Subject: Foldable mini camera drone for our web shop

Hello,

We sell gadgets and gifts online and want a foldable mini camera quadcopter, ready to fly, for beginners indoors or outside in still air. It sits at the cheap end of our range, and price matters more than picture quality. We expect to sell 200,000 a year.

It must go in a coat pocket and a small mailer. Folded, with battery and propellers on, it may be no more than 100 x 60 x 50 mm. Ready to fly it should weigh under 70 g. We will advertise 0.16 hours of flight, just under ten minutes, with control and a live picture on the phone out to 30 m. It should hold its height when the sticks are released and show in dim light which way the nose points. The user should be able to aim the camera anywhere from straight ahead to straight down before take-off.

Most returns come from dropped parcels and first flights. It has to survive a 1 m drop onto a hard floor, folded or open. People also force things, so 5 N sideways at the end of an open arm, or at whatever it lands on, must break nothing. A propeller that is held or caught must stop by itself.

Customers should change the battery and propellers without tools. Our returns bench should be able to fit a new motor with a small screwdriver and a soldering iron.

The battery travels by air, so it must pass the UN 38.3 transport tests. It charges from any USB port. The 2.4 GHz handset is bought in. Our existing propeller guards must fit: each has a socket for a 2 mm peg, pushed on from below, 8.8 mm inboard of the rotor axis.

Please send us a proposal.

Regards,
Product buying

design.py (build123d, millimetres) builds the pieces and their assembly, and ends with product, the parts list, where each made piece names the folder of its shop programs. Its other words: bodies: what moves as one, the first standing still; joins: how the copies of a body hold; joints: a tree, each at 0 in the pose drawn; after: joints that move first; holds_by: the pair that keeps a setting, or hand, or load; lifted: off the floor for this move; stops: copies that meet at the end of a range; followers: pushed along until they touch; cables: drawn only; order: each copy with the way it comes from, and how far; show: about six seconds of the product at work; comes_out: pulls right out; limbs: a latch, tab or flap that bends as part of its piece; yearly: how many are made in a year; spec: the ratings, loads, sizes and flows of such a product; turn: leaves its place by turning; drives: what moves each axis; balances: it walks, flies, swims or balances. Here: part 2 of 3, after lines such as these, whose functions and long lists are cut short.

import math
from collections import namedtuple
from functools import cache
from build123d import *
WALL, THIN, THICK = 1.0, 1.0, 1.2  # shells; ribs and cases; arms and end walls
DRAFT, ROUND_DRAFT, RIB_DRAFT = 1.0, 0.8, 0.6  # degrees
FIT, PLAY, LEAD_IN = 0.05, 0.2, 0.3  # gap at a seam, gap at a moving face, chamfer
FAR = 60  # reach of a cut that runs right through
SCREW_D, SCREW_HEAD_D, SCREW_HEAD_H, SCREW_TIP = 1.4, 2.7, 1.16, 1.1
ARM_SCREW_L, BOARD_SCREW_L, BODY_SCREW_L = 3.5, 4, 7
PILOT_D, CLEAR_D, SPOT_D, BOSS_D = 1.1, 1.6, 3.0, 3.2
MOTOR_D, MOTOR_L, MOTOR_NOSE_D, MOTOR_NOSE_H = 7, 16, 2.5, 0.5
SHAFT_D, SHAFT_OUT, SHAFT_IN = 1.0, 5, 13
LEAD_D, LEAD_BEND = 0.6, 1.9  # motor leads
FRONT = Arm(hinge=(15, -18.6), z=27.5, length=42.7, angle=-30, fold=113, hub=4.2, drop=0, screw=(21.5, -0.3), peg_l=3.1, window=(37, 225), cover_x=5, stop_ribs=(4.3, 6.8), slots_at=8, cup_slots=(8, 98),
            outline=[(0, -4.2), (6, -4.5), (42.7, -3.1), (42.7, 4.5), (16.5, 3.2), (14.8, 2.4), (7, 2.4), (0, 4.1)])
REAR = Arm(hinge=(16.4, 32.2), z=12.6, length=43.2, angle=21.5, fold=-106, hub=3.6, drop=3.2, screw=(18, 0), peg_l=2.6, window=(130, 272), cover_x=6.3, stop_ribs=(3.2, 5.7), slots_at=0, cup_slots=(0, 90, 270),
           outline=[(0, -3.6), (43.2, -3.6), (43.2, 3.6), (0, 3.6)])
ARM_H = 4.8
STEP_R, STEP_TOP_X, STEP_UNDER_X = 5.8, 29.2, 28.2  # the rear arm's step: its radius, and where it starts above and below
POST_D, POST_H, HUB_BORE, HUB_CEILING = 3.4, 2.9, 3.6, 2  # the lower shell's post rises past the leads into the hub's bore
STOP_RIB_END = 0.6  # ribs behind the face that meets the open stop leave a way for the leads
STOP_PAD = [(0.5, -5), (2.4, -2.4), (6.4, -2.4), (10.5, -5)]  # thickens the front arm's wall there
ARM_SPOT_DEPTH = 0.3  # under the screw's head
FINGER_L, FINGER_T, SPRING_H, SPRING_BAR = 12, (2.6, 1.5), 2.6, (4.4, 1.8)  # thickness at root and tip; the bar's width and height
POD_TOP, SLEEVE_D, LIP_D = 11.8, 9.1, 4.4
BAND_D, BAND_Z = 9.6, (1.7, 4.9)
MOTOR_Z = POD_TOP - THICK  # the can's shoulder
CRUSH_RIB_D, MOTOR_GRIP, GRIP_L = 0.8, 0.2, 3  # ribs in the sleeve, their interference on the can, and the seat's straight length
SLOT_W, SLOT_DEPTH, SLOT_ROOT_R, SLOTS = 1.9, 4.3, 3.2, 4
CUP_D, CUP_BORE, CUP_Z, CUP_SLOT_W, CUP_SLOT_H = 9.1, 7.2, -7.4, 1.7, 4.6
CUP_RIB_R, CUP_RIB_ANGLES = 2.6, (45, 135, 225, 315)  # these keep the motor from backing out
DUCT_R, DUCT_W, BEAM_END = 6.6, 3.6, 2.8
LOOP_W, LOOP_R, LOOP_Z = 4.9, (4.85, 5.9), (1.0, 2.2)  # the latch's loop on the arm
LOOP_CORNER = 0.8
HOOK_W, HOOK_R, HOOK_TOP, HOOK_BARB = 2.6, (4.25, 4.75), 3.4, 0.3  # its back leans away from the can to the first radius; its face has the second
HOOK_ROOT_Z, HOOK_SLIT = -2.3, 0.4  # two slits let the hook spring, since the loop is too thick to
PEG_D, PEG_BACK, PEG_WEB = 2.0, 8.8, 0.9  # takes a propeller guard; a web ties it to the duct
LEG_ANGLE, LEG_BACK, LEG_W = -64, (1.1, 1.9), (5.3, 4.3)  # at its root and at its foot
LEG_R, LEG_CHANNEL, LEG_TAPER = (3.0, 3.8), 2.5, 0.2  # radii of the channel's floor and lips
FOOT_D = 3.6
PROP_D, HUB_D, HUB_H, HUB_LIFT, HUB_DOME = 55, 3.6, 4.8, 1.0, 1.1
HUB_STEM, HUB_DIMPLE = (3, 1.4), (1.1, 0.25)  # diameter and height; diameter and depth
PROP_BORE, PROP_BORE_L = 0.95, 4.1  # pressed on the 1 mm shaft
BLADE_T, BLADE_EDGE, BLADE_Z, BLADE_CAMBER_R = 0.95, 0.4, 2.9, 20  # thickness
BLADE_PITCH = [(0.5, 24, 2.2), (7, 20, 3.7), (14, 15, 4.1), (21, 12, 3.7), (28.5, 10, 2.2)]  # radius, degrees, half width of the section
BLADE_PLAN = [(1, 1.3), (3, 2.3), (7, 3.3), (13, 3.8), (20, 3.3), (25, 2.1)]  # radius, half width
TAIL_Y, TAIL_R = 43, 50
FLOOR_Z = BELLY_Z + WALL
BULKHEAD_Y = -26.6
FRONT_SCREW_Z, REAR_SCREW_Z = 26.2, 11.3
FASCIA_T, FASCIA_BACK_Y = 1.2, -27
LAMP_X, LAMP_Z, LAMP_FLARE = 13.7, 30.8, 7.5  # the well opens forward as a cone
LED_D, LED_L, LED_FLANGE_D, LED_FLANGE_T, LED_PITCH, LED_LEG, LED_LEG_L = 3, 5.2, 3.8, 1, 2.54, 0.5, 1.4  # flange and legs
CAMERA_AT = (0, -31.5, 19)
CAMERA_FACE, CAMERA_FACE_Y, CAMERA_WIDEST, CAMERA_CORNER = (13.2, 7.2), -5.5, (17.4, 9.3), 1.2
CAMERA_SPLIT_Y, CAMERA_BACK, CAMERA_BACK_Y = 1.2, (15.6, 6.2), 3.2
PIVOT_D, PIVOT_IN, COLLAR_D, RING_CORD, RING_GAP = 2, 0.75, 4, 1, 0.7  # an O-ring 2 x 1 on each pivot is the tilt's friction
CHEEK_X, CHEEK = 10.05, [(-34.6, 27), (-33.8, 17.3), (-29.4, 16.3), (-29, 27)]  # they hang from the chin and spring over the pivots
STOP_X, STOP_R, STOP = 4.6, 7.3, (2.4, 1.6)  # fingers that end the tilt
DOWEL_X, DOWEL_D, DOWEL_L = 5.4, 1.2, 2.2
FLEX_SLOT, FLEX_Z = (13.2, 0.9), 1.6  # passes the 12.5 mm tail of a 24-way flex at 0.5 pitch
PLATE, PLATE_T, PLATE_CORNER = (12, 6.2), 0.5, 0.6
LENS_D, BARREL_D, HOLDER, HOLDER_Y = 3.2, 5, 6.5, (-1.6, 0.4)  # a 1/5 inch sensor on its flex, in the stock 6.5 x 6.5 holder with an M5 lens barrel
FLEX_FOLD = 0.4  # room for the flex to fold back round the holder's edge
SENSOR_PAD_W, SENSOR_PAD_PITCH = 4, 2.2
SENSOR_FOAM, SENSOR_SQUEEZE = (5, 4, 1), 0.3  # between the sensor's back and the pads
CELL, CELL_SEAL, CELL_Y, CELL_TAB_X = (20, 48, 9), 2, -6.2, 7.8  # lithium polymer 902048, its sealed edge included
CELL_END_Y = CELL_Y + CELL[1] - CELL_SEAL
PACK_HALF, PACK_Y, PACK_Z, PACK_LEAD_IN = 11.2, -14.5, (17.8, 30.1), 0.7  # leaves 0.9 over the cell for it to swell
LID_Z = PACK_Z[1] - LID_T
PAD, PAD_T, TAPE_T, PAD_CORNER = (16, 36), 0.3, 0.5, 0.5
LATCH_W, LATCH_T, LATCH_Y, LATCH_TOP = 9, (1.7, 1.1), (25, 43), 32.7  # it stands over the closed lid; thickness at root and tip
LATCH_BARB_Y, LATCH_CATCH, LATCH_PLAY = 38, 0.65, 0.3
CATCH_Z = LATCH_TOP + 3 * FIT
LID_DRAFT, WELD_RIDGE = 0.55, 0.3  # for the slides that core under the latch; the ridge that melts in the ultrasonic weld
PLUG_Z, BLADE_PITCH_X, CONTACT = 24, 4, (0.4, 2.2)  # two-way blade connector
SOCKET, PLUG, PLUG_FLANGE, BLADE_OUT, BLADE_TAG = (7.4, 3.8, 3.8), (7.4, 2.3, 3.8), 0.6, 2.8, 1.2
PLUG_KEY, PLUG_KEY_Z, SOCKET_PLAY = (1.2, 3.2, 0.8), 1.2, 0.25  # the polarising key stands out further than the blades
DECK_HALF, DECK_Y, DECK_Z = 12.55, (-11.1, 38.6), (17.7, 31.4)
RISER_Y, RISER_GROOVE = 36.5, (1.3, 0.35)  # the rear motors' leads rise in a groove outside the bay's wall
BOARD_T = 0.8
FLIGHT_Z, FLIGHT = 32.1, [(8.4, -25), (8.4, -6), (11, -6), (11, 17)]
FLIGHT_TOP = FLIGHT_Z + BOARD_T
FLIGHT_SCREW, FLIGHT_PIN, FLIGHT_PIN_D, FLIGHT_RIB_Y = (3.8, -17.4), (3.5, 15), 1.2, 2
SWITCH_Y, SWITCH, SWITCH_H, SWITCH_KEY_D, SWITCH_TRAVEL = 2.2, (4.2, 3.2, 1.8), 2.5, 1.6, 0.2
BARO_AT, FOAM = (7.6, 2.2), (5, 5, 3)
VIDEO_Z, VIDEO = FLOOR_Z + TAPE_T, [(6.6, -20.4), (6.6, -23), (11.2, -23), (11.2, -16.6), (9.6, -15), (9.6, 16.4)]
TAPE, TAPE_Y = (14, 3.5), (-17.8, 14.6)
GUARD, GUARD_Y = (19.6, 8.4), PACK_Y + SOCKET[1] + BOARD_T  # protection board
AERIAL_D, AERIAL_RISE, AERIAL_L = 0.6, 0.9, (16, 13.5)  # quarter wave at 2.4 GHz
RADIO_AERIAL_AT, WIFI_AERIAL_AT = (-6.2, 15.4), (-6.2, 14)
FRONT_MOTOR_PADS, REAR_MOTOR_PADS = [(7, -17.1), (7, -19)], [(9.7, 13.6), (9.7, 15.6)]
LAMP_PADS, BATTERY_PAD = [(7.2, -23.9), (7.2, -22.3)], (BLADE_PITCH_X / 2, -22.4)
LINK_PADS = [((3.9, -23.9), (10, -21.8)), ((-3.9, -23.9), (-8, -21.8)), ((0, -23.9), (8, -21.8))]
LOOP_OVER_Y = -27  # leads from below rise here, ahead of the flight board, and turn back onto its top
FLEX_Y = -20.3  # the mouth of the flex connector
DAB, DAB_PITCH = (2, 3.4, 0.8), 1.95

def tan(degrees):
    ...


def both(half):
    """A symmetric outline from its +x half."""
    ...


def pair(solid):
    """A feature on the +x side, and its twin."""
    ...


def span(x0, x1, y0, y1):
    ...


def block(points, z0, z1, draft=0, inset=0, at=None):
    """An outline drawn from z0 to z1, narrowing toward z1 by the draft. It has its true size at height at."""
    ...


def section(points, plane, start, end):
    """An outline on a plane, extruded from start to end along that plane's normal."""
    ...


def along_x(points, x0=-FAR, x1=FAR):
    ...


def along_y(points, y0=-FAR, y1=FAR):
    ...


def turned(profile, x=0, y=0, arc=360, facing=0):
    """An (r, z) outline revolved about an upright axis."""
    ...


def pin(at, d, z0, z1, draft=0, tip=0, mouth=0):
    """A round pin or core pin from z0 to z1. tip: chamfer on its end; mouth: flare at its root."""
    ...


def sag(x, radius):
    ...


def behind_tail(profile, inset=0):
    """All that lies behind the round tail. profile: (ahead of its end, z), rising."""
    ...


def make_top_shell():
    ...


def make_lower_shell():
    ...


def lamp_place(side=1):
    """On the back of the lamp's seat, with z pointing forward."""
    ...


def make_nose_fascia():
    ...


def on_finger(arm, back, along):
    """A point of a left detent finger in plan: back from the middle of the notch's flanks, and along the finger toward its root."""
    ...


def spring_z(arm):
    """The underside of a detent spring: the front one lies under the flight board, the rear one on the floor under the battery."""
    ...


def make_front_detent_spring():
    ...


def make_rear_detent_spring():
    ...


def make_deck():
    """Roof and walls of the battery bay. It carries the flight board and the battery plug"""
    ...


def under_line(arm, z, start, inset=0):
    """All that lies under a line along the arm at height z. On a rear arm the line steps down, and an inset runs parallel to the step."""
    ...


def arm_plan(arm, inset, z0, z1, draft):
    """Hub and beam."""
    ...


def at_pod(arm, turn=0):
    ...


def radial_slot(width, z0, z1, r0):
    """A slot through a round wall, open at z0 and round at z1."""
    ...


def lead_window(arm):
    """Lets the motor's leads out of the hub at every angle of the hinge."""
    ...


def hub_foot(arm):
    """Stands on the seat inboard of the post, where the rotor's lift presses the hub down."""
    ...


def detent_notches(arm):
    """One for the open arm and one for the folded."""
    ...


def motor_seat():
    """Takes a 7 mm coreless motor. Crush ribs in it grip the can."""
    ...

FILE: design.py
@cache
def left_arm(front):
    arm = FRONT if front else REAR
    with BuildPart() as pod:
        add(pin((0, 0), BAND_D, *BAND_Z, DRAFT, 0.15))
        add(pin((0, 0), SLEEVE_D, BAND_Z[1] - 1, POD_TOP, ROUND_DRAFT))
        fillet(pod.edges().group_by(Axis.Z)[-1], 0.4)
        loop = block(span(MOTOR_D / 2, LOOP_R[1], -LOOP_W / 2, LOOP_W / 2), LOOP_Z[0], BAND_Z[1] - 0.2, DRAFT)
        add(loop.fillet(LOOP_CORNER, loop.edges().group_by(Axis.Z)[1].sort_by(Axis.X)[-2:]) - along_y([(LOOP_R[1] + 1, HOOK_TOP - 1), (LOOP_R[1] + 1, BAND_Z[1] + 1), (MOTOR_D / 2, BAND_Z[1] + 1)]))  # latch loop
        with PolarLocations(0, SLOTS, arm.slots_at):
            add(radial_slot(SLOT_W, POD_TOP + 1, POD_TOP - SLOT_DEPTH, SLOT_ROOT_R), mode=Mode.SUBTRACT)
    with BuildPart() as bore:
        add(motor_seat())
        with PolarLocations((MOTOR_D - MOTOR_GRIP + CRUSH_RIB_D) / 2, SLOTS, arm.slots_at + 180 / SLOTS):
            add(pin((0, 0), CRUSH_RIB_D, MOTOR_Z, BAND_Z[0] + LEAD_IN, tip=LEAD_IN), mode=Mode.SUBTRACT)
        add(pin((0, 0), LIP_D, MOTOR_Z, POD_TOP + 1))
        add(pin((0, 0), CUP_D + 2 * FIT, -1, BAND_Z[0]))
        add(block(span(-BEAM_END, BEAM_END, -FAR, FAR), -1, BAND_Z[0]))
        add(block(span(0, LOOP_R[0], -HOOK_W / 2 - PLAY, HOOK_W / 2 + PLAY), -1, HOOK_TOP + PLAY))
        add(block(span(LOOP_R[0] - FIT, FAR, -HOOK_W / 2 - PLAY, HOOK_W / 2 + PLAY), LOOP_Z[1], BAND_Z[1] + 1))
        add(block(span(-DUCT_R, 0, -DUCT_W / 2 + THIN, DUCT_W / 2 - THIN), 0, ARM_H - THICK))
    with BuildPart() as channel:
        add(arm_plan(arm, THICK, -arm.drop - 1, ARM_H, RIB_DRAFT))
        add(under_line(arm, ARM_H, STEP_TOP_X, THICK), mode=Mode.INTERSECT)
        add(pin((0, 0), 2 * arm.hub, HUB_CEILING, ARM_H), mode=Mode.SUBTRACT)
        add(pin(arm.screw, BOSS_D, ARM_H, THIN, DRAFT), mode=Mode.SUBTRACT)
        across, (first, second) = (-FAR, -STOP_RIB_END) if front else (-STOP_RIB_END, FAR), arm.stop_ribs
        add(block(span(0, first + THIN / 2, *across), 0, ARM_H, -RIB_DRAFT), mode=Mode.SUBTRACT)  # the hub is solid as far as the first rib
        add(block(span(second - THIN / 2, second + THIN / 2, *across), (THIN + 2 * FIT) * (second > arm.cover_x), ARM_H, -RIB_DRAFT), mode=Mode.SUBTRACT)
        if front:
            add(block(STOP_PAD, ARM_H, -1, RIB_DRAFT, at=0), mode=Mode.SUBTRACT)
        add(pin((0, 0), SLEEVE_D + 0.1, BAND_Z[0], POD_TOP).moved(at_pod(arm)), mode=Mode.SUBTRACT)
    with BuildPart() as beam:
        add(arm_plan(arm, 0, -arm.drop - 1, ARM_H + 1, RIB_DRAFT))
        add(under_line(arm, ARM_H, STEP_TOP_X), mode=Mode.INTERSECT)
        add(under_line(arm, 0, STEP_UNDER_X), mode=Mode.SUBTRACT)
        add(pod.part.moved(at_pod(arm)))
        add([channel.part, bore.part.moved(at_pod(arm)), lead_window(arm)], mode=Mode.SUBTRACT)
        add(hub_foot(arm))
        add([pin((0, 0), HUB_BORE, ARM_H, 0, mouth=LEAD_IN), pin((0, 0), HUB_BORE, 0, 1, mouth=0.15), *detent_notches(arm)], mode=Mode.SUBTRACT)
        add(pin(arm.screw, PILOT_D, THIN, ARM_SPOT_DEPTH + ARM_SCREW_L + 0.5), mode=Mode.SUBTRACT)
    return beam.part


def duct(inset, z0, z1):
    """The motor's leads rise in this, beside the can."""
    with BuildPart() as way:
        with BuildSketch(Plane.XY.offset(z0)):
            with Locations((-DUCT_R / 2, 0)):
                RectangleRounded(DUCT_R - 2 * inset, DUCT_W - 2 * inset, 1.2 - inset)
        extrude(amount=z1 - z0, taper=-RIB_DRAFT)
    return way.part


def leg():
    """A tapered channel from the cup down to the floor."""
    with BuildPart() as channel:
        for z, back, width, less in zip((CUP_Z + THIN / 2, -FRONT.z), LEG_BACK, LEG_W, (0, LEG_TAPER)):
            floor, front, w, gap = LEG_R[0] - less, LEG_R[1] - less, width / 2, LEG_CHANNEL / 2 + less
            with BuildSketch(Plane.XY.offset(z)):
                Polygon((back, -w), (front, -w), (front, -gap), (floor, -gap), (floor, gap), (front, gap), (front, w), (back, w), align=None)
        loft(ruled=True)
    return channel.part


def hook_slits():
    return block(span(MOTOR_D / 2 - 0.6, HOOK_R[1], -HOOK_W / 2 - HOOK_SLIT, HOOK_W / 2 + HOOK_SLIT), HOOK_ROOT_Z, HOOK_TOP)


@cache
def left_cover(front):
    arm = FRONT if front else REAR
    floor = CUP_Z + THIN
    with BuildPart() as cup:
        add(turned([(0, CUP_Z), (CUP_D / 2 + CUP_Z * tan(ROUND_DRAFT), CUP_Z), (CUP_D / 2, 0), (CUP_D / 2, BAND_Z[0]), (0, BAND_Z[0])]))
        fillet(cup.edges().group_by(Axis.Z)[0], 0.4)
        add(duct(0, CUP_Z, THIN / 2))
        add(hook_slits(), mode=Mode.SUBTRACT)
        barb, under, root = LOOP_R[0] + HOOK_BARB, LOOP_Z[1] + 2 * FIT, HOOK_ROOT_Z - PLAY
        add(section([(CUP_BORE / 2 - FIT, root), (CUP_D / 2 - FIT, root), (HOOK_R[1], LOOP_Z[0]), (HOOK_R[1], under), (barb, under), (barb, under + 0.25), (HOOK_R[1] - FIT, HOOK_TOP),
                     (HOOK_R[0], HOOK_TOP), (HOOK_R[1] - THIN + FIT, LOOP_Z[0] + 0.4)], Plane.XZ, -HOOK_W / 2, HOOK_W / 2))
        if front:
            add(leg(), rotation=(0, 0, LEG_ANGLE))
        else:
            add(pin((0, 0), FOOT_D, CUP_Z, arm.drop - arm.z, 3 * DRAFT, LEAD_IN))
        for angle in arm.cup_slots:
            add(radial_slot(CUP_SLOT_W, CUP_Z - FIT, CUP_Z + CUP_SLOT_H, SLOT_ROOT_R), rotation=(0, 0, angle), mode=Mode.SUBTRACT)
    with BuildPart() as room:
        add(pin((0, 0), CUP_BORE, BAND_Z[0], floor, RIB_DRAFT, mouth=0.1))
        with PolarLocations(0, len(CUP_RIB_ANGLES), CUP_RIB_ANGLES[0]):
            add(block(span(CUP_RIB_R, CUP_D, -THIN / 2, THIN / 2), floor, MOTOR_Z - MOTOR_L - 2 * FIT), mode=Mode.SUBTRACT)
        add(duct(THIN, floor, BAND_Z[0]))
        if not front:
            add(pin((0, 0), FOOT_D - 2 * THIN, floor, arm.drop - arm.z + THIN, 3 * DRAFT))
    with BuildPart() as cover:
        add(arm_plan(arm, THICK + 2 * FIT, -arm.drop - 1, ARM_H, 0))
        add(under_line(arm, 0, STEP_UNDER_X, -THIN), mode=Mode.INTERSECT)
        add(under_line(arm, 0, STEP_UNDER_X), mode=Mode.SUBTRACT)
        add(block(span(arm.cover_x, arm.length - 2.5, -FAR, FAR), -FAR, FAR), mode=Mode.INTERSECT)  # it ends clear of the shell, and comes off the open arm
        if front:
            add(block(STOP_PAD, -1, ARM_H, inset=-2 * FIT), mode=Mode.SUBTRACT)
        add(cup.part.moved(at_pod(arm)))
        add(room.part.moved(at_pod(arm)), mode=Mode.SUBTRACT)
        add(pin((arm.length - PEG_BACK, 0), PEG_D + 0.1, 0.8 - arm.drop, -arm.drop - arm.peg_l, DRAFT, 0.2))
        add(block(span(arm.length - PEG_BACK, arm.length - DUCT_R + THIN / 2, -THIN / 2, THIN / 2), THIN / 2 - arm.drop, -arm.drop - PEG_WEB))
        add([pin(arm.screw, SPOT_D, 0, ARM_SPOT_DEPTH), pin(arm.screw, CLEAR_D, 0, ARM_H)], mode=Mode.SUBTRACT)
    return cover.part


def mirrored(part):
    with BuildPart() as twin:
        mirror(part, about=Plane.XZ)
    return twin.part


def make_front_left_arm():
    return left_arm(True)


def make_front_right_arm():
    return mirrored(left_arm(True))


def make_rear_left_arm():
    return left_arm(False)


def make_rear_right_arm():
    return mirrored(left_arm(False))


def make_front_left_cover():
    return left_cover(True)


def make_front_right_cover():
    return mirrored(left_cover(True))


def make_rear_left_cover():
    return left_cover(False)


def make_rear_right_cover():
    return mirrored(left_cover(False))


def blade_line(pitch, half, middle=0, edge=0):
    """Three points across a blade: on its cambered mean surface, or raised from it."""
    return [(y, BLADE_Z + y * tan(pitch) - sag(y, BLADE_CAMBER_R) + rise) for y, rise in ((-half, edge), (0, middle), (half, edge))]


def blade_sheet():
    """The twisted aerofoil that a blade is trimmed from."""
    with BuildPart() as sheet:
        for r, pitch, half in BLADE_PITCH:
            with BuildSketch(Plane.YZ.offset(r)):
                with BuildLine():
                    top = ThreePointArc(*blade_line(pitch, half, BLADE_T / 2, BLADE_EDGE / 2))
                    under = ThreePointArc(*blade_line(pitch, half, -BLADE_T / 2, -BLADE_EDGE / 2))
                    Line(top @ 0, under @ 0)
                    Line(top @ 1, under @ 1)
                make_face()
        loft()
    return sheet.part


@cache
def make_propeller_b():
    """Turns anticlockwise, seen from above."""
    with BuildPart() as blade:
        with BuildSketch(Plane.XY.offset(-3)):
            with BuildLine():
                edge = Spline(*BLADE_PLAN, (PROP_D / 2, 0), *[(r, -w) for r, w in reversed(BLADE_PLAN)])
                Line(edge @ 0, edge @ 1)
            make_face()
        extrude(amount=12)
        add(blade_sheet(), mode=Mode.INTERSECT)
    with BuildPart() as propeller:
        (stem_d, stem_h), (dimple_d, dimple_h) = HUB_STEM, HUB_DIMPLE
        add(turned([(0, 0), (stem_d / 2, 0), (stem_d / 2, stem_h), (HUB_D / 2, stem_h + LEAD_IN), (HUB_D / 2, HUB_H), (0, HUB_H)]))
        fillet(propeller.edges().group_by(Axis.Z)[-1], HUB_DOME)
        add(pin((0, 0), dimple_d, HUB_H, HUB_H - dimple_h), mode=Mode.SUBTRACT)
        with PolarLocations(0, 2):
            add(blade.part)
        add(pin((0, 0), PROP_BORE, 0, PROP_BORE_L, mouth=LEAD_IN), mode=Mode.SUBTRACT)
    return propeller.part


def make_propeller_a():
    """Turns clockwise."""
    return mirrored(make_propeller_b())


# ---------------------------------------------------------------- camera

def camera_body(sections, inset):
    """A loft along y through (y, (width, height)) sections with round corners."""
    with BuildPart() as body:
        for y, (w, h) in sections:
            with BuildSketch(Plane.XZ.offset(-y)):
                RectangleRounded(w - 2 * inset, h - 2 * inset, max(CAMERA_CORNER - inset, 0.3))
        loft(ruled=True)
    return body.part


CAMERA_RIM = (CAMERA_WIDEST[0] - 0.1, CAMERA_WIDEST[1] - 0.4)
FORWARD, SIDEWAYS = Rotation(90, 0, 0), Rotation(0, 90, 0)  # turn z to -y, and to +x


def camera_room(inset):
    y = CAMERA_FACE_Y + PLATE_T + inset
    face = [a + (b - a) * (1 - y / CAMERA_FACE_Y) for a, b in zip(CAMERA_FACE, CAMERA_WIDEST)]
    return camera_body([(y, face), (-0.8, [v - 0.5 for v in CAMERA_RIM]), (CAMERA_SPLIT_Y + 1, [v - 0.3 for v in CAMERA_RIM])], inset)


def sensor_nest():
    """Centres the sensor's holder by its front edge, and widens toward the rim for the flex"""
    half, front = HOLDER / 2 + FIT, HOLDER_Y[0] - PLAY
    return along_x([(front, -half), (CAMERA_SPLIT_Y, -half - FLEX_FOLD), (CAMERA_SPLIT_Y, half + FLEX_FOLD), (front, half)], -half, half)


def make_camera_front():
    with BuildPart() as housing:
        add(camera_body([(CAMERA_FACE_Y, CAMERA_FACE), (0, CAMERA_WIDEST), (CAMERA_SPLIT_Y, CAMERA_RIM)], 0))
        add([camera_room(THIN), sensor_nest()], mode=Mode.SUBTRACT)
        with BuildSketch(Plane.XZ.offset(-CAMERA_FACE_Y)):  # recess for the face plate
            RectangleRounded(PLATE[0] + 2 * FIT, PLATE[1] + 2 * FIT, PLATE_CORNER)
        extrude(amount=-PLATE_T + 0.2, mode=Mode.SUBTRACT)
        add(pin((0, 0), LENS_D + 2 * FIT, 0, 9).moved(FORWARD), mode=Mode.SUBTRACT)
        add(pair(pin((DOWEL_X, 0), DOWEL_D + 2 * THIN, -CAMERA_SPLIT_Y, -CAMERA_FACE_Y - 1.2, -RIB_DRAFT).moved(FORWARD) & camera_room(THIN / 2)))
        add(pair(along_y(span(HOLDER / 2 + FIT, DOWEL_X - 0.8, -THIN, THIN), CAMERA_FACE_Y + 1, HOLDER_Y[1] - 0.6)))  # keys the sensor's holder
        add(pair(pin((DOWEL_X, 0), DOWEL_D, -CAMERA_SPLIT_Y, DOWEL_L + 0.6 - CAMERA_SPLIT_Y, mouth=0.2).moved(FORWARD)), mode=Mode.SUBTRACT)
        side, fork = CAMERA_WIDEST[0] / 2 - THIN / 2, CHEEK_X - WALL / 2
        add(pair(pin((0, 0), COLLAR_D, side - 0.5, fork - RING_GAP).moved(SIDEWAYS) & block(span(0, FAR, -FAR, CAMERA_SPLIT_Y), -FAR, FAR)))
        add(pair(pin((0, 0), PIVOT_D, side, fork + PIVOT_IN, tip=PLAY).moved(SIDEWAYS)))
    return housing.part


def camera_cap(inset):
    return camera_body([(CAMERA_SPLIT_Y, CAMERA_RIM), (CAMERA_BACK_Y - inset, [b + (a - b) * inset / (CAMERA_BACK_Y - CAMERA_SPLIT_Y) for a, b in zip(CAMERA_RIM, CAMERA_BACK)])], inset * 1.15)


def make_camera_back():
    with BuildPart() as cap:
        add(camera_cap(0))
        add(camera_cap(THIN), mode=Mode.SUBTRACT)
        add(pair(pin((DOWEL_X, 0), DOWEL_D + 0.8, -CAMERA_BACK_Y + THIN / 2, -CAMERA_SPLIT_Y).moved(FORWARD)))
        add(pair(pin((DOWEL_X, 0), DOWEL_D - 2 * FIT, -CAMERA_SPLIT_Y, DOWEL_L - CAMERA_SPLIT_Y, tip=0.2).moved(FORWARD)))
        with BuildSketch(Plane.XZ.offset(-CAMERA_BACK_Y + THIN / 2)):  # pads that hold the sensor in its nest, through its foam
            with Locations((0, 0), (0, -SENSOR_PAD_PITCH)):
                Rectangle(SENSOR_PAD_W, THICK)
        extrude(amount=CAMERA_BACK_Y - THIN / 2 - HOLDER_Y[1] - SENSOR_FOAM[2] + SENSOR_SQUEEZE)
        add(pair(block(span(STOP_X - STOP[0] / 2, STOP_X + STOP[0] / 2, CAMERA_BACK_Y - THIN / 2, STOP_R), -STOP[1] / 2, STOP[1] / 2)))
        with BuildSketch(Plane.XZ):
            with Locations((0, FLEX_Z)):
                SlotOverall(*FLEX_SLOT)
        extrude(amount=-CAMERA_BACK_Y, mode=Mode.SUBTRACT)
    return cap.part


def make_face_plate():
    with BuildPart() as plate:
        with BuildSketch():
            RectangleRounded(*PLATE, PLATE_CORNER)
            Circle(LENS_D / 2 + FIT, mode=Mode.SUBTRACT)
        extrude(amount=PLATE_T)
    return plate.part


LENS_SHOULDER_Y = CAMERA_FACE_Y + PLATE_T + THIN


def make_camera_module():
    with BuildPart() as module:
        add(block(span(-HOLDER / 2, HOLDER / 2, *HOLDER_Y), -HOLDER / 2, HOLDER / 2))
        add(pin((0, 0), BARREL_D, -HOLDER_Y[0], -LENS_SHOULDER_Y).moved(FORWARD))
        add(pin((0, 0), LENS_D, -LENS_SHOULDER_Y, -CAMERA_FACE_Y, tip=0.15).moved(FORWARD))
        add(pin((0, 0), LENS_D - 1, -CAMERA_FACE_Y - 0.6, -CAMERA_FACE_Y).moved(FORWARD), mode=Mode.SUBTRACT)
    return module.part


def make_camera_lens():
    with BuildPart() as lens:
        Cylinder(LENS_D / 2 - 0.5, 0.6, align=(Align.CENTER, Align.CENTER, Align.MIN))
        fillet(lens.edges().group_by(Axis.Z)[-1], 0.45)
    return lens.part


# ---------------------------------------------------------------- battery

def pack_body(z0, z1, inset):
    with BuildPart() as body:
        add(block(span(-PACK_HALF, PACK_HALF, PACK_Y, FAR), z0, z1, RIB_DRAFT, inset, LID_Z))
        lean = math.copysign(tan(DRAFT), z1 - z0)
        add(behind_tail([(0.3 + lean * (z - LID_Z), z) for z in (PACK_Z[0] - 3, PACK_Z[1] + 3)], inset), mode=Mode.SUBTRACT)
    return body.part


def pack_room(z0, z1, gap=0):
    return pack_body(z0, z1, THIN + gap) & block(span(-FAR, FAR, PACK_Y, FAR), z0, z1, RIB_DRAFT, THICK + gap, LID_Z)


def socket_notch():
    return along_y(both([(SOCKET[0] / 2 + FIT, PLUG_Z - SOCKET[2] / 2 - FIT), (SOCKET[0] / 2 + 0.2, LID_Z + 1)]), -FAR, PACK_Y + 2)


def pack_lead_ins():
    """Chamfers round the pack's nose."""
    c, y = PACK_LEAD_IN + 1, PACK_Y - 1
    upper, lower = (along_x([(y, z - way * c), (y + 1 + c, z + way), (y, z + way)]) for z, way in ((PACK_Z[1], 1), (PACK_Z[0], -1)))
    return [upper, lower, *pair(block([(PACK_HALF - c, y), (PACK_HALF + 1, y + 1 + c), (PACK_HALF + 1, y)], 0, FAR, RIB_DRAFT, at=LID_Z))]


def make_battery_case():
    floor = PACK_Z[0] + THIN
    with BuildPart() as case:
        add(pack_body(LID_Z, PACK_Z[0], 0))
        chamfer(case.edges().group_by(Axis.Z)[0], 0.4)
        add([pack_room(LID_Z + 1, floor), socket_notch(), *pack_lead_ins()], mode=Mode.SUBTRACT)
        for y in (GUARD_Y - BOARD_T - FIT - THICK, GUARD_Y + FIT):  # the protection board stands between these
            add(pair(block(span(GUARD[0] / 2 - 0.9, PACK_HALF - THIN / 2, y, y + THICK), floor - FIT, LID_Z - 1, RIB_DRAFT)))
    return case.part


def under_latch(reach=PACK_HALF + 1):
    """The room that the latch bends into, from the middle outward, with its draft."""
    (root, tip), (thick, thin) = LATCH_Y, LATCH_T
    with BuildPart() as room:
        for x in (0, reach):
            grow = x * tan(LID_DRAFT)
            with BuildSketch(Plane.YZ.offset(x)):
                Polygon((root - grow, PACK_Z[1] - grow), (tip + 1, PACK_Z[1] - grow), (tip + 1, LATCH_TOP - thin + grow), (tip - 1, LATCH_TOP - thin + grow), (root - grow, LATCH_TOP - thick + grow), align=None)
        loft(ruled=True)
    return room.part


def weld_ridge():
    """The energy director. It is drawn as moulded, in the middle of the case's rim, into which it melts."""
    x, r, y = PACK_HALF - THIN / 2, TAIL_R - 0.3 - THIN / 2, PACK_Y + THICK / 2
    ridge = lambda at: [(at - WELD_RIDGE, LID_Z), (at, LID_Z - WELD_RIDGE), (at + WELD_RIDGE, LID_Z)]
    return [*pair(along_y(ridge(x), GUARD_Y, CELL_END_Y)), *pair(along_x(ridge(y), SOCKET[0] / 2 + 1, x - 1)), turned(ridge(r), 0, TAIL_Y - TAIL_R, 23, 90)]


def make_battery_lid():
    (root, tip), top, seat = LATCH_Y, LATCH_TOP, PACK_Z[1] - PLAY
    with BuildPart() as lid:
        add(pack_body(LID_Z, PACK_Z[1], 0))
        add(pack_lead_ins(), mode=Mode.SUBTRACT)
        with BuildPart(mode=Mode.PRIVATE) as tongue:  # locates the lid for the weld
            add(pack_room(LID_Z, LID_Z - 0.8, FIT))
            add(block(span(-FAR, FAR, PACK_Y + 2 * THICK, CELL_END_Y + 0.3), 0, FAR), mode=Mode.SUBTRACT)
        add([tongue.part, *weld_ridge()])
        add(block(span(-SOCKET[0] / 2, SOCKET[0] / 2, PACK_Y + 0.1, PACK_Y + 0.1 + THICK + 2 * FIT), LID_Z, PLUG_Z + SOCKET[2] / 2 + FIT, RIB_DRAFT))  # closes the notch over the socket
        add(along_x([(root - 3.4, seat), (tip - 2, seat), (tip - 2, top - 2), (tip, top - 2), (tip, top + 0.1), (tip - 1, top + 0.1), (tip - 1.3, top), (LATCH_BARB_Y, top), (LATCH_BARB_Y, CATCH_Z + LATCH_CATCH),
                     (LATCH_BARB_Y - 0.5, CATCH_Z + LATCH_CATCH), (LATCH_BARB_Y - 2.3, top), (root - 1.5, top)], -LATCH_W / 2, LATCH_W / 2))
        add(pair(under_latch()), mode=Mode.SUBTRACT)
    return lid.part


def make_cell():
    w, l, t = CELL
    with BuildPart() as cell:
        Box(w, l - CELL_SEAL, t, align=(Align.CENTER, Align.MIN, Align.MIN))
        fillet(cell.edges().filter_by(Axis.Y), 1.5)
        chamfer(cell.faces().sort_by(Axis.Y)[-1].edges(), 0.6)
        with Locations((0, 0, 1.5)):  # sealed edge of the foil
            Box(w - 3, CELL_SEAL, 0.3, align=(Align.CENTER, Align.MAX, Align.CENTER))
    return cell.part


def flat(size, thickness):
    with BuildPart() as pad:
        with BuildSketch():
            RectangleRounded(*size, PAD_CORNER)
        extrude(amount=thickness)
    return pad.part


def make_cell_pad():
    return flat(PAD, PAD_T)


def make_board_tape():
    return flat(TAPE, TAPE_T)

def make_barometer_foam():
    """Stuck to the top shell. Its bare, open-cell face gives over the sensor, whose port breathes through it."""
    return flat(FOAM[:2], FOAM[2])


def make_sensor_foam():
    """Stuck to the sensor's back, below its flex. It keeps the lens's shoulder on the housing."""
    return flat(SENSOR_FOAM[:2], SENSOR_FOAM[2])


def blade_slots(y0, y1, grow=0):
    return pair(block(span(BLADE_PITCH_X / 2 - CONTACT[0] / 2 - grow, BLADE_PITCH_X / 2 + CONTACT[0] / 2 + grow, y0, y1), -CONTACT[1] / 2 - grow, CONTACT[1] / 2 + grow))


def make_battery_socket():
    with BuildPart() as socket:
        Box(*SOCKET, align=(Align.CENTER, Align.MIN, Align.CENTER))
        add(blade_slots(0, SOCKET[1], SOCKET_PLAY), mode=Mode.SUBTRACT)
        with Locations((0, 0, PLUG_KEY_Z - PLUG_KEY[2] / 2 - SOCKET_PLAY)):  # keyway
            Box(PLUG_KEY[0] + 2 * SOCKET_PLAY, *SOCKET[1:], align=(Align.CENTER, Align.MIN, Align.MIN), mode=Mode.SUBTRACT)
    return socket.part


def make_socket_contact():
    with BuildPart() as fork:
        Box(CONTACT[0] + 0.5, SOCKET[1] - 0.3, CONTACT[1], align=(Align.CENTER, Align.MAX, Align.CENTER))
        with Locations((0, -0.6, 0)):
            Box(CONTACT[0], SOCKET[1], CONTACT[1], align=(Align.CENTER, Align.MAX, Align.CENTER), mode=Mode.SUBTRACT)
    return fork.part


def make_battery_plug():
    with BuildPart() as plug:
        Box(*PLUG, align=(Align.CENTER, Align.MAX, Align.CENTER))
        with Locations((0, 0, 0), (0, PLUG_FLANGE - 2 * FIT - PLUG[1], 0)):
            Box(PLUG[0] + 2, PLUG_FLANGE - 2 * FIT, PLUG[2] + 1.6, align=(Align.CENTER, Align.MAX, Align.CENTER))
        with Locations((0, 0, PLUG_KEY_Z)):
            Box(*PLUG_KEY, align=(Align.CENTER, Align.MIN, Align.CENTER))
        chamfer(plug.faces().sort_by(Axis.Y)[-1].edges(), PLAY)
        add(blade_slots(-PLUG[1], 0), mode=Mode.SUBTRACT)
    return plug.part


def make_plug_blade():
    with BuildPart() as blade:
        with Locations((0, BLADE_OUT, 0)):
            Box(CONTACT[0], BLADE_OUT + PLUG[1] + BLADE_TAG, CONTACT[1], align=(Align.CENTER, Align.MAX, Align.CENTER))
        chamfer(blade.edges().filter_by(Axis.X).group_by(Axis.Y)[-1], 0.4)
    return blade.part


# ---------------------------------------------------------------- boards

FLIGHT_HOLES = [(s * x, y, d) for (x, y), d in ((FLIGHT_SCREW, CLEAR_D), (FLIGHT_PIN, FLIGHT_PIN_D)) for s in (1, -1)]
BOARD_CORNER = 0.8


def bare_board(outline, holes=()):
    with BuildPart() as board:
        with BuildSketch() as plan:
            Polygon(*outline, align=None)
            fillet(plan.vertices(), BOARD_CORNER)
            for x, y, d in holes:
                with Locations((x, y)):
                    Circle(d / 2, mode=Mode.SUBTRACT)
        extrude(amount=BOARD_T, dir=(0, 0, 1))
    return board.part


def make_flight_board():
    return bare_board(both(FLIGHT), FLIGHT_HOLES)


def make_camera_board():
    return bare_board(both(VIDEO))


def make_protection_board():
    return bare_board(span(-GUARD[0] / 2, GUARD[0] / 2, -GUARD[1] / 2, GUARD[1] / 2))


def make_aerial():
    with BuildPart() as wire:
        with BuildLine() as path:
            FilletPolyline((0, 0, 0), (0, 0, AERIAL_RISE), (0, AERIAL_L[0], AERIAL_RISE), (AERIAL_L[1], AERIAL_L[0], AERIAL_RISE), radius=0.8)
        with BuildSketch():
            Circle(AERIAL_D / 2)
        sweep(path=path.line)
    return wire.part


def make_switch_body():
    with BuildPart() as body:
        Box(*SWITCH, align=(Align.CENTER, Align.CENTER, Align.MIN))
        add(pin((0, 0), SWITCH_KEY_D + 0.1, SWITCH[2] - 0.8 - SWITCH_TRAVEL, SWITCH[2]), mode=Mode.SUBTRACT)
    return body.part


def make_switch_key():
    return pin((0, 0), SWITCH_KEY_D, SWITCH[2] - 0.8, SWITCH_H, tip=0.15)


# ---------------------------------------------------------------- other bought parts

def make_motor_can():
    with BuildPart() as can:
        Cylinder(MOTOR_D / 2, MOTOR_L, align=(Align.CENTER, Align.CENTER, Align.MAX))
        fillet(can.edges().group_by(Axis.Z)[-1], 0.4)
        Cylinder(MOTOR_NOSE_D / 2, MOTOR_NOSE_H, align=(Align.CENTER, Align.CENTER, Align.MIN))
        with Locations((0, 0, -MOTOR_L)):  # the end cap lies inside the rim
            Cylinder(MOTOR_D / 2 - 0.5, 0.8, mode=Mode.SUBTRACT)
        add(pin((0, 0), SHAFT_D + 0.06, MOTOR_NOSE_H, -SHAFT_IN - 1), mode=Mode.SUBTRACT)
    return can.part


def make_motor_shaft():
    return pin((0, 0), SHAFT_D, -SHAFT_IN, SHAFT_OUT, tip=0.1)


def make_lamp():
    with BuildPart() as lamp:
        Cylinder(LED_D / 2, LED_L - LED_FLANGE_T, align=(Align.CENTER, Align.CENTER, Align.MIN))
        fillet(lamp.edges().group_by(Axis.Z)[-1], LED_D / 2 - 0.1)
        Cylinder(LED_FLANGE_D / 2, LED_FLANGE_T, align=(Align.CENTER, Align.CENTER, Align.MAX))
        with GridLocations(1, LED_PITCH, 1, 2):
            Box(LED_LEG, LED_LEG, LED_FLANGE_T + LED_LEG_L, align=(Align.CENTER, Align.CENTER, Align.MAX))
    return lamp.part


def make_o_ring(bore, cord):
    with BuildPart() as ring:
        Torus((bore + cord) / 2, cord / 2)
    return ring.part


def make_strain_relief():
    """A dab of hot-melt round a motor's two leads, where they enter the board"""
    with BuildPart() as dab:
        with BuildSketch():
            SlotOverall(DAB[1], DAB[0], rotation=90)
        extrude(amount=DAB[2])
        fillet(dab.edges().group_by(Axis.Z)[-1], 0.3)
        with GridLocations(1, DAB_PITCH, 1, 2):
            Hole(LEAD_D / 2 + FIT)
    return dab.part


def make_screw(length):
    r, head_r = SCREW_D / 2, SCREW_HEAD_D / 2
    with BuildPart() as screw:
        add(turned([(0, -length), (0.15, -length), (r, SCREW_TIP - length), (r, 0), (head_r, 0), (head_r, SCREW_HEAD_H), (0, SCREW_HEAD_H)]))
        fillet(screw.edges().group_by(Axis.Z)[-1], 0.5)
        with BuildSketch(Plane.XY.offset(SCREW_HEAD_H)):  # cross recess
            Rectangle(1.5, 0.35)
            Rectangle(0.35, 1.5)
        extrude(amount=-0.7, mode=Mode.SUBTRACT)
    return screw.part


# ---------------------------------------------------------------- where things stand

CORNERS = {"front left": (FRONT, 1), "front right": (FRONT, -1), "rear left": (REAR, 1), "rear right": (REAR, -1)}
UPWARD = Rotation(180, 0, 0)  # a screw that is driven from below


def arm_place(corner):
    arm, side = CORNERS[corner]
    return Location((side * arm.hinge[0], arm.hinge[1], arm.z), (0, 0, arm.angle if side > 0 else 180 - arm.angle))


def motor_place(corner):
    return arm_place(corner) * at_pod(CORNERS[corner][0]) * Location((0, 0, MOTOR_Z))


def arm_screw_place(corner):
    arm, side = CORNERS[corner]
    return arm_place(corner) * Location((arm.screw[0], side * arm.screw[1], ARM_SPOT_DEPTH)) * UPWARD


def relief_place(corner):
    arm, side = CORNERS[corner]
    (x, y0), (_, y1) = FRONT_MOTOR_PADS if arm is FRONT else REAR_MOTOR_PADS
    return Location((side * x, (y0 + y1) / 2, FLIGHT_TOP))


CELL_Z = PACK_Z[0] + THIN + PAD_T


def cable(d, finish, corners, bend):
    """A lead through (body, point) corners, each rounded to the bend's radius."""
    points = [Vector(p) for _, p in corners]
    ways = [(b - a).normalized() for a, b in zip(points, points[1:])]
    through = [(corners[0][0], points[0], ways[0])]
    for (body, _), p, before, after in zip(corners[1:], points[1:], ways, ways[1:]):
        turn = before.get_angle(after)
        reach = max(bend * tan(turn / 2), 0.5)
        through += [(body, p - before * reach, before), (body, p + after * reach, after)]
    if (through[-1][1] - points[-1]).length > 0.05:
        through.append((corners[-1][0], points[-1], ways[-1]))
    return {"d": d, "finish": finish, "through": [[body, [round(v, 3) for v in p], [round(v, 4) for v in way]] for body, p, way in through]}


def motor_lead(corner, k):
    """From the motor's end cap up the duct and along the arm to the hub; free round the post; then onto the top of the flight board. k: 0 minus, 1 plus."""
    arm, side = CORNERS[corner]
    y, z, duct_x, cap = (-0.35, 0.35)[k], (1.35, 2)[k], arm.length - DUCT_R + 1.35, MOTOR_Z - MOTOR_L - arm.drop
    low, over = z - 0.85, FLIGHT_TOP + LEAD_BEND + 0.35
    inside = [(arm.length - 0.6, y, cap + 0.35), (duct_x, y, cap - 1.1), (duct_x, y, 2.6 - arm.drop)]
    if arm is FRONT:
        inside += [(24, 1.8, z), (18.5, 1.65, z), (14, 0.5, z), (5, 0.4, z), (3.8, 0.9, z - 0.55), (1.9, 3.2, low), (0.6, 3.2, low)]
        pad, x = FRONT_MOTOR_PADS[k], (5.2, 5.9)[k]
        body = [(8.4, -21.2, arm.z + low), (x, LOOP_OVER_Y, arm.z + low), (x, LOOP_OVER_Y, over - 1.1), (*pad, over), (*pad, FLIGHT_TOP)]
    else:
        inside += [(34, y, -0.6), (29, y, 2.2), (22, -2, z), (6, -2.04, z), (3, -2.04, low), (-0.2, -2.1, low)]
        pad, x, riser = REAR_MOTOR_PADS[k], DECK_HALF - RISER_GROOVE[1] + LEAD_D / 2, RISER_Y - y * 0.9
        body = [(12.3, riser - 1.3, arm.z + low + 0.1), (12.4, riser + 1.4, arm.z + low + 0.4), (x, riser, DECK_Z[0]), (x - 0.12, riser, DECK_Z[1] + (2.1, 1.45)[k]),
                ((11, 10.2)[k], 28, over - 0.85), (*pad, over), (*pad, FLIGHT_TOP)]
    colour = (("blue", "red") if " A" in PROPELLER[corner] else ("black", "white"))[k]
    in_arm = cable(LEAD_D, f"{colour} plastic", [(f"{corner} arm", (arm_place(corner) * Location((u, side * v, w))).position) for u, v, w in inside], LEAD_BEND)
    in_body = cable(LEAD_D, f"{colour} plastic", [("frame", (side * u, v, w)) for u, v, w in body], LEAD_BEND)
    return {**in_arm, "through": in_arm["through"] + in_body["through"]}


def lamp_lead(side, k):
    """Over the detent spring, and flat onto its pad."""
    x, y, z = LAMP_X - LED_LEG / 2, FASCIA_BACK_Y + LED_FLANGE_T + LED_LEG_L - 0.3, LAMP_Z + (1, -1)[k] * LED_PITCH / 2
    over = FLIGHT_TOP + 0.25
    way = [(x - 1.7, y + 0.7, z), (x - 1.7, y + 1, over)] if k else [(x - 1.5, y, z), (x - 3.5, y, over)]
    return cable(0.4, ("red plastic", "black plastic")[k], [("frame", (side * u, v, w)) for u, v, w in ((x, y, z), *way, (*LAMP_PADS[k], over))], 1.2)


def battery_lead(side):
    x, y = side * BATTERY_PAD[0], BATTERY_PAD[1]
    return cable(1.2, "red rubber" if side > 0 else "black rubber", [("frame", p) for p in ((x, PACK_Y - FIT - PLUG[1] - BLADE_TAG, PLUG_Z), (x, y, PLUG_Z), (x, y, FLIGHT_Z))], 4.1)


def cell_lead(side):
    return cable(1.2, "red rubber" if side > 0 else "black rubber", [("battery", (side * CELL_TAB_X, y, PLUG_Z)) for y in (CELL_Y, GUARD_Y)], 4)


def link_lead(k):
    """Up from the camera board, round the flight board's front edge, and flat onto its pad."""
    (upper, lower), top, over = LINK_PADS[k], VIDEO_Z + BOARD_T, FLIGHT_TOP + LEAD_D / 2 + 0.1
    way = [(*lower, top), (*lower, (23.5, 23.5, 25)[k]), (upper[0], LOOP_OVER_Y, (27.6, 27.6, 29.4)[k]), (upper[0], LOOP_OVER_Y, over), (*upper, over)]
    return cable(LEAD_D, ("red plastic", "black plastic", "dark grey plastic")[k], [("frame", p) for p in way], LEAD_BEND)


def camera_flex():
    """Its loop behind the bulkhead gives the slack for the tilt."""
    _, y, z = CAMERA_AT
    way = [("camera", (0, y + HOLDER_Y[1], z + FLEX_Z)), ("camera", (0, y + CAMERA_BACK_Y + 0.9, z + FLEX_Z)), ("frame", (0, BULKHEAD_Y + 1, z + 4)), ("frame", (0, BULKHEAD_Y + 1, z + 8)),
           ("frame", (0, BULKHEAD_Y + 3, z + 8)), ("frame", (0, BULKHEAD_Y + 3, z - 0.2)), ("frame", (0, FLEX_Y - 1.4, z - 1.4)), ("frame", (0, FLEX_Y + 1, VIDEO_Z + BOARD_T + 0.1))]
    return cable(0.15, "#c8781e plastic", way, 0.8)


if __name__ == "__main__":
    camera, hub = Location(CAMERA_AT), Location((0, 0, HUB_LIFT))
    motor_can, motor_shaft, propeller_a, propeller_b = make_motor_can(), make_motor_shaft(), make_propeller_a(), make_propeller_b()
    arm_screw, board_screw, body_screw = make_screw(ARM_SCREW_L), make_screw(BOARD_SCREW_L), make_screw(BODY_SCREW_L)
    lamp, tape, aerial, blade, contact = make_lamp(), make_board_tape(), make_aerial(), make_plug_blade(), make_socket_contact()
    ring, relief = make_o_ring(PIVOT_D, RING_CORD), make_strain_relief()
    assembly = Compound(children=[
        Location() * make_lower_shell(),  # Lower shell-1
        Location() * make_top_shell(),  # Top shell-1
        Location() * make_nose_fascia(),  # Nose fascia-1
        Location() * make_deck(),  # Deck-1
        arm_place("front left") * make_front_left_arm(),  # Front left arm-1
        arm_place("front right") * make_front_right_arm(),  # Front right arm-1
        arm_place("rear left") * make_rear_left_arm(),  # Rear left arm-1
        arm_place("rear right") * make_rear_right_arm(),  # Rear right arm-1
        arm_place("front left") * make_front_left_cover(),  # Front left cover-1
        arm_place("front right") * make_front_right_cover(),  # Front right cover-1
        arm_place("rear left") * make_rear_left_cover(),  # Rear left cover-1
        arm_place("rear right") * make_rear_right_cover(),  # Rear right cover-1
        *[motor_place(corner) * motor_can for corner in CORNERS],  # Motor can
        *[motor_place(corner) * motor_shaft for corner in CORNERS],  # Motor shaft
        *[motor_place(corner) * hub * propeller_a for corner in ("front left", "rear right")],  # Propeller A
        *[motor_place(corner) * hub * propeller_b for corner in ("front right", "rear left")],  # Propeller B
        *[arm_screw_place(corner) * arm_screw for corner in CORNERS],  # Arm screw
        *[Location((side * arm.hinge[0], arm.hinge[1], FRONT_SCREW_Z if arm is FRONT else REAR_SCREW_Z)) * UPWARD * body_screw for arm, side in CORNERS.values()],  # Body screw
        Location() * make_front_detent_spring(),  # Front detent spring-1
        Location() * make_rear_detent_spring(),  # Rear detent spring-1
        *[lamp_place(side) * lamp for side in (1, -1)],  # Lamp
        camera * make_camera_front(),  # Camera front-1
        camera * make_camera_back(),  # Camera back-1
        camera * make_camera_module(),  # Camera module-1
        camera * Location((0, HOLDER_Y[1] + SENSOR_FOAM[2], -SENSOR_PAD_PITCH / 2)) * FORWARD * make_sensor_foam(),  # Sensor foam-1
        camera * Location((0, CAMERA_FACE_Y + 0.6, 0)) * FORWARD * make_camera_lens(),  # Camera lens-1
        camera * Location((0, CAMERA_FACE_Y + PLATE_T - 0.2, 0)) * FORWARD * make_face_plate(),  # Face plate-1
        *[camera * Location((side * (CHEEK_X - WALL / 2 - RING_GAP / 2), 0, 0)) * SIDEWAYS * ring for side in (1, -1)],  # Friction ring
        Location((0, 0, FLIGHT_Z)) * make_flight_board(),  # Flight board-1
        *[Location((side * FLIGHT_SCREW[0], FLIGHT_SCREW[1], FLIGHT_TOP)) * board_screw for side in (1, -1)],  # Board screw
        Location((0, SWITCH_Y, FLIGHT_TOP)) * make_switch_body(),  # Power switch-1
        Location((0, SWITCH_Y, FLIGHT_TOP)) * make_switch_key(),  # Switch key-1
        Location((*BARO_AT, FLIGHT_TOP)) * make_barometer_foam(),  # Barometer foam-1
        *[relief_place(corner) * relief for corner in CORNERS],  # Strain relief
        Location((0, 0, VIDEO_Z)) * make_camera_board(),  # Camera board-1
        *[Location((0, y, FLOOR_Z)) * tape for y in TAPE_Y],  # Board tape
        *[Location(at) * aerial for at in ((*RADIO_AERIAL_AT, FLIGHT_TOP), (*WIFI_AERIAL_AT, VIDEO_Z + BOARD_T))],  # Aerial
        Location((0, PACK_Y - FIT, PLUG_Z)) * make_battery_plug(),  # Battery plug-1
        *[Location((side * BLADE_PITCH_X / 2, PACK_Y - FIT, PLUG_Z)) * blade for side in (1, -1)],  # Plug blade
        Location() * make_battery_case(),  # Battery case-1
        Location() * make_battery_lid(),  # Battery lid-1
        Location((0, CELL_Y, CELL_Z)) * make_cell(),  # Cell-1
        Location((0, (CELL_Y + CELL_END_Y) / 2, CELL_Z - PAD_T)) * make_cell_pad(),  # Cell pad-1
        Location((0, GUARD_Y - BOARD_T, PLUG_Z), (-90, 0, 0)) * make_protection_board(),  # Protection board-1
        Location((0, PACK_Y, PLUG_Z)) * make_battery_socket(),  # Battery socket-1
        *[Location((side * BLADE_PITCH_X / 2, PACK_Y + SOCKET[1], PLUG_Z)) * contact for side in (1, -1)],  # Socket contact
    ])

BLACK = "#2c2c2e plastic"
MOULDED = ["Top shell", "Lower shell", "Nose fascia", "Deck", "Camera front", "Camera back", "Battery case", "Battery lid", *[f"{c.capitalize()} {kind}" for c in CORNERS for kind in ("arm", "cover")]]
MOTOR = "coreless motor 7 x 16, shaft 1, 3.7 V, 46000 rpm free, 0.7 ohm, leads 110 long; two clockwise (red plus, blue minus) and two anticlockwise (white plus, black minus)"
NUMBER = {corner: n for n, corner in enumerate(CORNERS, 1)}
PROPELLER = {"front left": "Propeller A-1", "front right": "Propeller B-1", "rear left": "Propeller B-2", "rear right": "Propeller A-2"}
CAMERA = f"3 MP CMOS camera module {HOLDER} x {HOLDER} with JPEG encoder (OV3660) on 24-way flex, 110 degree lens, 2.8 V and 1.5 V, 0.2 W"
LATCH_SWING, DETENT_SWING = 4.6, 5  # degrees


def detent(corner):
    """A finger of a detent spring, whose nose clicks into the arm's hub."""
    arm, side = CORNERS[corner]
    (x, y), z = on_finger(arm, 0, FINGER_L), spring_z(arm)
    across = sorted((side * (x - FINGER_T[0]), side * arm.hinge[0]))
    return {"name": f"{corner} detent", "of": f"{corner.split()[0].capitalize()} detent spring-1", "box": [[across[0], y + 0.4, z - PLAY], [across[1], arm.hinge[1] + arm.hub, z + SPRING_H + PLAY]],
            "at": [side * x, y, z + SPRING_H / 2], "axis": [0, 0, side], "range": [0, DETENT_SWING]}


def put(*copies, way=(0, 0, 1), travel=30):
    return {"put": list(copies), "from": way, "travel": travel}


def arm_group(corner):
    name, n = corner.capitalize(), NUMBER[corner]
    return {"group": corner, "steps": [{"put": [f"{name} arm-1"]}, put(f"Motor can-{n}", f"Motor shaft-{n}", way=BELOW), put(f"{name} cover-1", way=BELOW), put(f"Arm screw-{n}", way=BELOW)]}


BELOW, AHEAD, BEHIND = (0, 0, -1), (0, -1, 0), (0, 1, 0)
made = lambda name, material, finish: {name: {"folder": name.lower().replace(" ", "_"), "material": material, "finish": finish}}

product = {
    "name": "Folding mini camera quadcopter",
    "yearly": 200000,
    "pieces": {
        **{name: entry for piece in MOULDED for name, entry in made(piece, "ABS", BLACK).items()},
        **made("Propeller A", "PP", BLACK), **made("Propeller B", "PP", BLACK),
        **made("Front detent spring", "acetal (POM)", "black plastic"), **made("Rear detent spring", "acetal (POM)", "black plastic"),
        **made("Face plate", "PET", "black plastic"),
        **made("Flight board", "FR4", "green"), **made("Camera board", "FR4", "green"), **made("Protection board", "FR4", "green"),
        **made("Barometer foam", "foam", "dark grey foam"), **made("Board tape", "foam", "white foam"), **made("Cell pad", "foam", "white foam"), **made("Sensor foam", "foam", "dark grey foam"),
        "Motor can": {"bought": MOTOR, "material": "steel, nickel plated", "finish": "nickel", "grams": 2.5},
        "Motor shaft": {"bought": MOTOR, "material": "stainless steel", "finish": "steel", "grams": 0.15},
        "Arm screw": {"bought": f"TAPPING {SCREW_D}x{ARM_SCREW_L}", "finish": "nickel"},
        "Board screw": {"bought": f"TAPPING {SCREW_D}x{BOARD_SCREW_L}", "finish": "nickel"},
        "Body screw": {"bought": f"TAPPING {SCREW_D}x{BODY_SCREW_L}", "finish": "blackened steel"},
        "Friction ring": {"bought": f"ORING {PIVOT_D}x{RING_CORD}", "finish": "black rubber"},
        "Strain relief": {"bought": "hot-melt adhesive, one dab", "material": "EVA", "finish": "white plastic", "grams": 0.01},
        "Lamp": {"bought": "white LED 3 mm, 3 V 20 mA, legs cropped", "material": "epoxy", "finish": "clear", "grams": 0.08},
        "Camera module": {"bought": CAMERA, "material": "plastic, silicon", "finish": "black plastic", "grams": 0.3},
        "Camera lens": {"bought": CAMERA, "material": "glass", "finish": "#3a4f86 glass", "grams": 0.01},
        "Power switch": {"bought": "tactile switch 4.2 x 3.2 x 2.5, surface mount, 1.6 N, 12 V 50 mA", "material": "plastic, steel", "finish": "steel", "grams": 0.05},
        "Switch key": {"bought": "tactile switch 4.2 x 3.2 x 2.5, surface mount, 1.6 N, 12 V 50 mA", "material": "plastic", "finish": "black plastic", "grams": 0.01},
        "Aerial": {"bought": "insulated aerial wire 0.6 x 31, 2.4 GHz", "material": "copper wire in pvc", "finish": "grey plastic", "grams": 0.03},
        "Battery plug": {"bought": "polarised two-way blade plug, 4 mm pitch, 10 A", "material": "PA6", "finish": "black plastic", "grams": 0.1},
        "Plug blade": {"bought": "polarised two-way blade plug, 4 mm pitch, 10 A", "material": "brass", "finish": "gold", "grams": 0.05},
        "Battery socket": {"bought": "polarised two-way blade socket, 4 mm pitch, 10 A", "material": "PA6", "finish": "black plastic", "grams": 0.1},
        "Socket contact": {"bought": "polarised two-way blade socket, 4 mm pitch, 10 A", "material": "phosphor bronze", "finish": "gold", "grams": 0.04},
        "Cell": {"bought": "lithium polymer pouch cell 902048, 3.7 V, 800 mAh, 20 C", "material": "cell in aluminium foil", "finish": "aluminium", "grams": 18},
    },
    "bodies": {
        "frame": ["Lower shell-1"],
        **{f"{c} arm": [f"{c.capitalize()} arm-1", f"{c.capitalize()} cover-1", f"Motor can-{n}", f"Arm screw-{n}"] for c, n in NUMBER.items()},
        **{f"{c} rotor": [f"Motor shaft-{n}", PROPELLER[c]] for c, n in NUMBER.items()},
        "camera": ["Camera front-1", "Camera back-1", "Camera module-1", "Camera lens-1", "Sensor foam-1", "Face plate-1", "Friction ring-1", "Friction ring-2"],
        "battery": ["Battery case-1", "Battery lid-1", "Cell-1", "Cell pad-1", "Protection board-1", "Battery socket-1", "Socket contact-1", "Socket contact-2"],
        "switch key": ["Switch key-1"],
    },
    "joints": [
        *[{"name": f"{c} fold", "type": "hinge", "on": "frame", "moves": f"{c} arm", "at": tuple(arm_place(c).position), "axis": [0, 0, math.copysign(1, side * arm.fold)], "range": [0, abs(arm.fold)],
           "lifted": True, "holds_by": [f"{c} detent", f"{c.capitalize()} arm-1"]} for c, (arm, side) in CORNERS.items()],  # folded in the hand; the detents click at both ends
        *[{"name": f"{c} spin", "type": "hinge", "on": f"{c} arm", "moves": f"{c} rotor", "at": tuple(motor_place(c).position), "axis": [0, 0, -1 if " A" in PROPELLER[c] else 1]} for c in CORNERS],
        {"name": "camera tilt", "type": "hinge", "on": "frame", "moves": "camera", "at": CAMERA_AT, "axis": [1, 0, 0], "range": [0, 90], "holds_by": ["Friction ring-1", "Lower shell-1"]},
        {"name": "battery slide", "type": "slide", "on": "frame", "moves": "battery", "at": [0, PACK_Y, PLUG_Z], "axis": [0, 1, 0], "range": [0, TAIL_Y - PACK_Y], "comes_out": True,
         "after": {"battery latch": LATCH_SWING}, "holds_by": ["battery latch", "Top shell-1"]},
        {"name": "switch", "type": "slide", "on": "frame", "moves": "switch key", "at": [0, SWITCH_Y, FLIGHT_TOP], "axis": [0, 0, -1], "range": [0, SWITCH_TRAVEL],
         "holds_by": ["Power switch-1", "Switch key-1"]},
    ],
    "joins": [
        *[join for c, n in NUMBER.items() for join in ([f"Motor can-{n}", f"{c.capitalize()} arm-1", "press"], [PROPELLER[c], f"Motor shaft-{n}", "press"], [f"{c.capitalize()} cover-1", f"{c.capitalize()} arm-1", "snap"])],
        *[[f"Lamp-{n}", "Nose fascia-1", "glue"] for n in (1, 2)],
        ["Camera back-1", "Camera front-1", "glue"], ["Face plate-1", "Camera front-1", "glue"], ["Sensor foam-1", "Camera module-1", "glue"], ["Camera front-1", "Lower shell-1", "snap"],
        ["Power switch-1", "Flight board-1", "solder"], ["Barometer foam-1", "Top shell-1", "glue"], ["Aerial-1", "Flight board-1", "solder"], ["Aerial-2", "Camera board-1", "solder"],
        *[[f"Strain relief-{n}", "Flight board-1", "glue"] for n in NUMBER.values()],
        *[[f"Board tape-{n}", other, "glue"] for n in (1, 2) for other in ("Lower shell-1", "Camera board-1")],
        ["Battery plug-1", "Deck-1", "glue"], ["Cell pad-1", "Battery case-1", "glue"], ["Cell pad-1", "Cell-1", "glue"],
        ["Battery lid-1", "Battery case-1", "weld"],  # ultrasonic, along the ridge under the lid
        *[[f"Socket contact-{n}", "Protection board-1", "solder"] for n in (1, 2)],
    ],
    "limbs": [
        *[detent(c) for c in CORNERS],
        {"name": "battery latch", "of": "Battery lid-1", "box": [[-LATCH_W / 2 - 0.3, LATCH_Y[0] + 0.1, PACK_Z[1] + 0.5], [LATCH_W / 2 + 0.3, LATCH_Y[1] + 1, CATCH_Z + 1]], "at": [0, LATCH_Y[0], LATCH_TOP - LATCH_T[0] / 2], "axis": [-1, 0, 0], "range": [0, LATCH_SWING]},
    ],
    "followers": [
        *[{"joint": f"{c} detent", "between": [f"{c} detent", f"{c.capitalize()} arm-1"], "toward": -1} for c in CORNERS],
    ],
    "stops": [
        *[{"joint": f"{c} fold", "at": at, "between": [f"{c.capitalize()} arm-1", "Lower shell-1"]} for c, (arm, _) in CORNERS.items() for at in (0, abs(arm.fold))],
        *[{"joint": "camera tilt", "at": at, "between": ["Camera back-1", "Lower shell-1"]} for at in (0, 90)],
        {"joint": "battery slide", "at": 0, "between": ["Battery case-1", "Deck-1"]},
    ],
    "drives": [{"joint": f"{c} spin", "by": [f"Motor can-{n}", f"Motor shaft-{n}"], "rated": 0.0009, "peak": 0.0012, "speed": 156000} for c, n in NUMBER.items()],  # a hover takes 0.8 mN m at 21000 rpm
    "balances": True,
    # Rails: VBAT, 3.7 V and 8.4 A at most, from the cell (16 A) through the protection board (trips at about 15 A), the blade connector (10 A) and the two battery leads.
    #   VSW, 3.0 to 4.2 V and 0.5 A, is VBAT after the flight board's latch, which the power button closes. 3.0 V, 50 mA: controller, radio, motion sensor, barometer.
    #   On the camera board a step-up converter keeps 3.7 V or more, from VSW down to 2.2 V, ahead of the Wi-Fi processor's 3.3 V, 0.35 A and the sensor's 2.8 V and 1.5 V.
    # Charging: the pack comes out, and its socket takes the keyed blade plug of the kit's USB lead, one way round only. That lead, bought like the handset and not drawn, holds the charger:
    #   4.2 V and 0.5 A from any 5 V port, through the protection board's charge switch, for under two hours.
    # Motors: 1.2 A each in a hover and 2.0 A at full throttle, each on VBAT and a low-side MOSFET (5 A, 20 A pulsed) with a flyback diode, by its own two leads. No brakes or encoders.
    #   The clockwise motors stand front left and rear right, under propellers A; the anticlockwise ones under propellers B.
    #   A stalled motor takes up to 6 A: the controller reads each motor's 20 milliohm shunt, and cuts all four after 0.1 s above 3 A.
    # Lamps: VSW, a resistor and a controller pin each, by two leads. Camera: the flex. Camera board: VSW, ground and a serial line.
    # Stop: the power button or the handset makes the controller drop the latch, and resistors then hold all four gates low.
    "cables": [  # the battery leads are soldered while the deck is on the bench; all others from above, onto the seated flight board
        *[motor_lead(c, k) for c in CORNERS for k in (0, 1)], *[lamp_lead(side, k) for side in (1, -1) for k in (0, 1)],
        *[lead(side) for lead in (battery_lead, cell_lead) for side in (1, -1)], *[link_lead(k) for k in range(len(LINK_PADS))], camera_flex(),
    ],
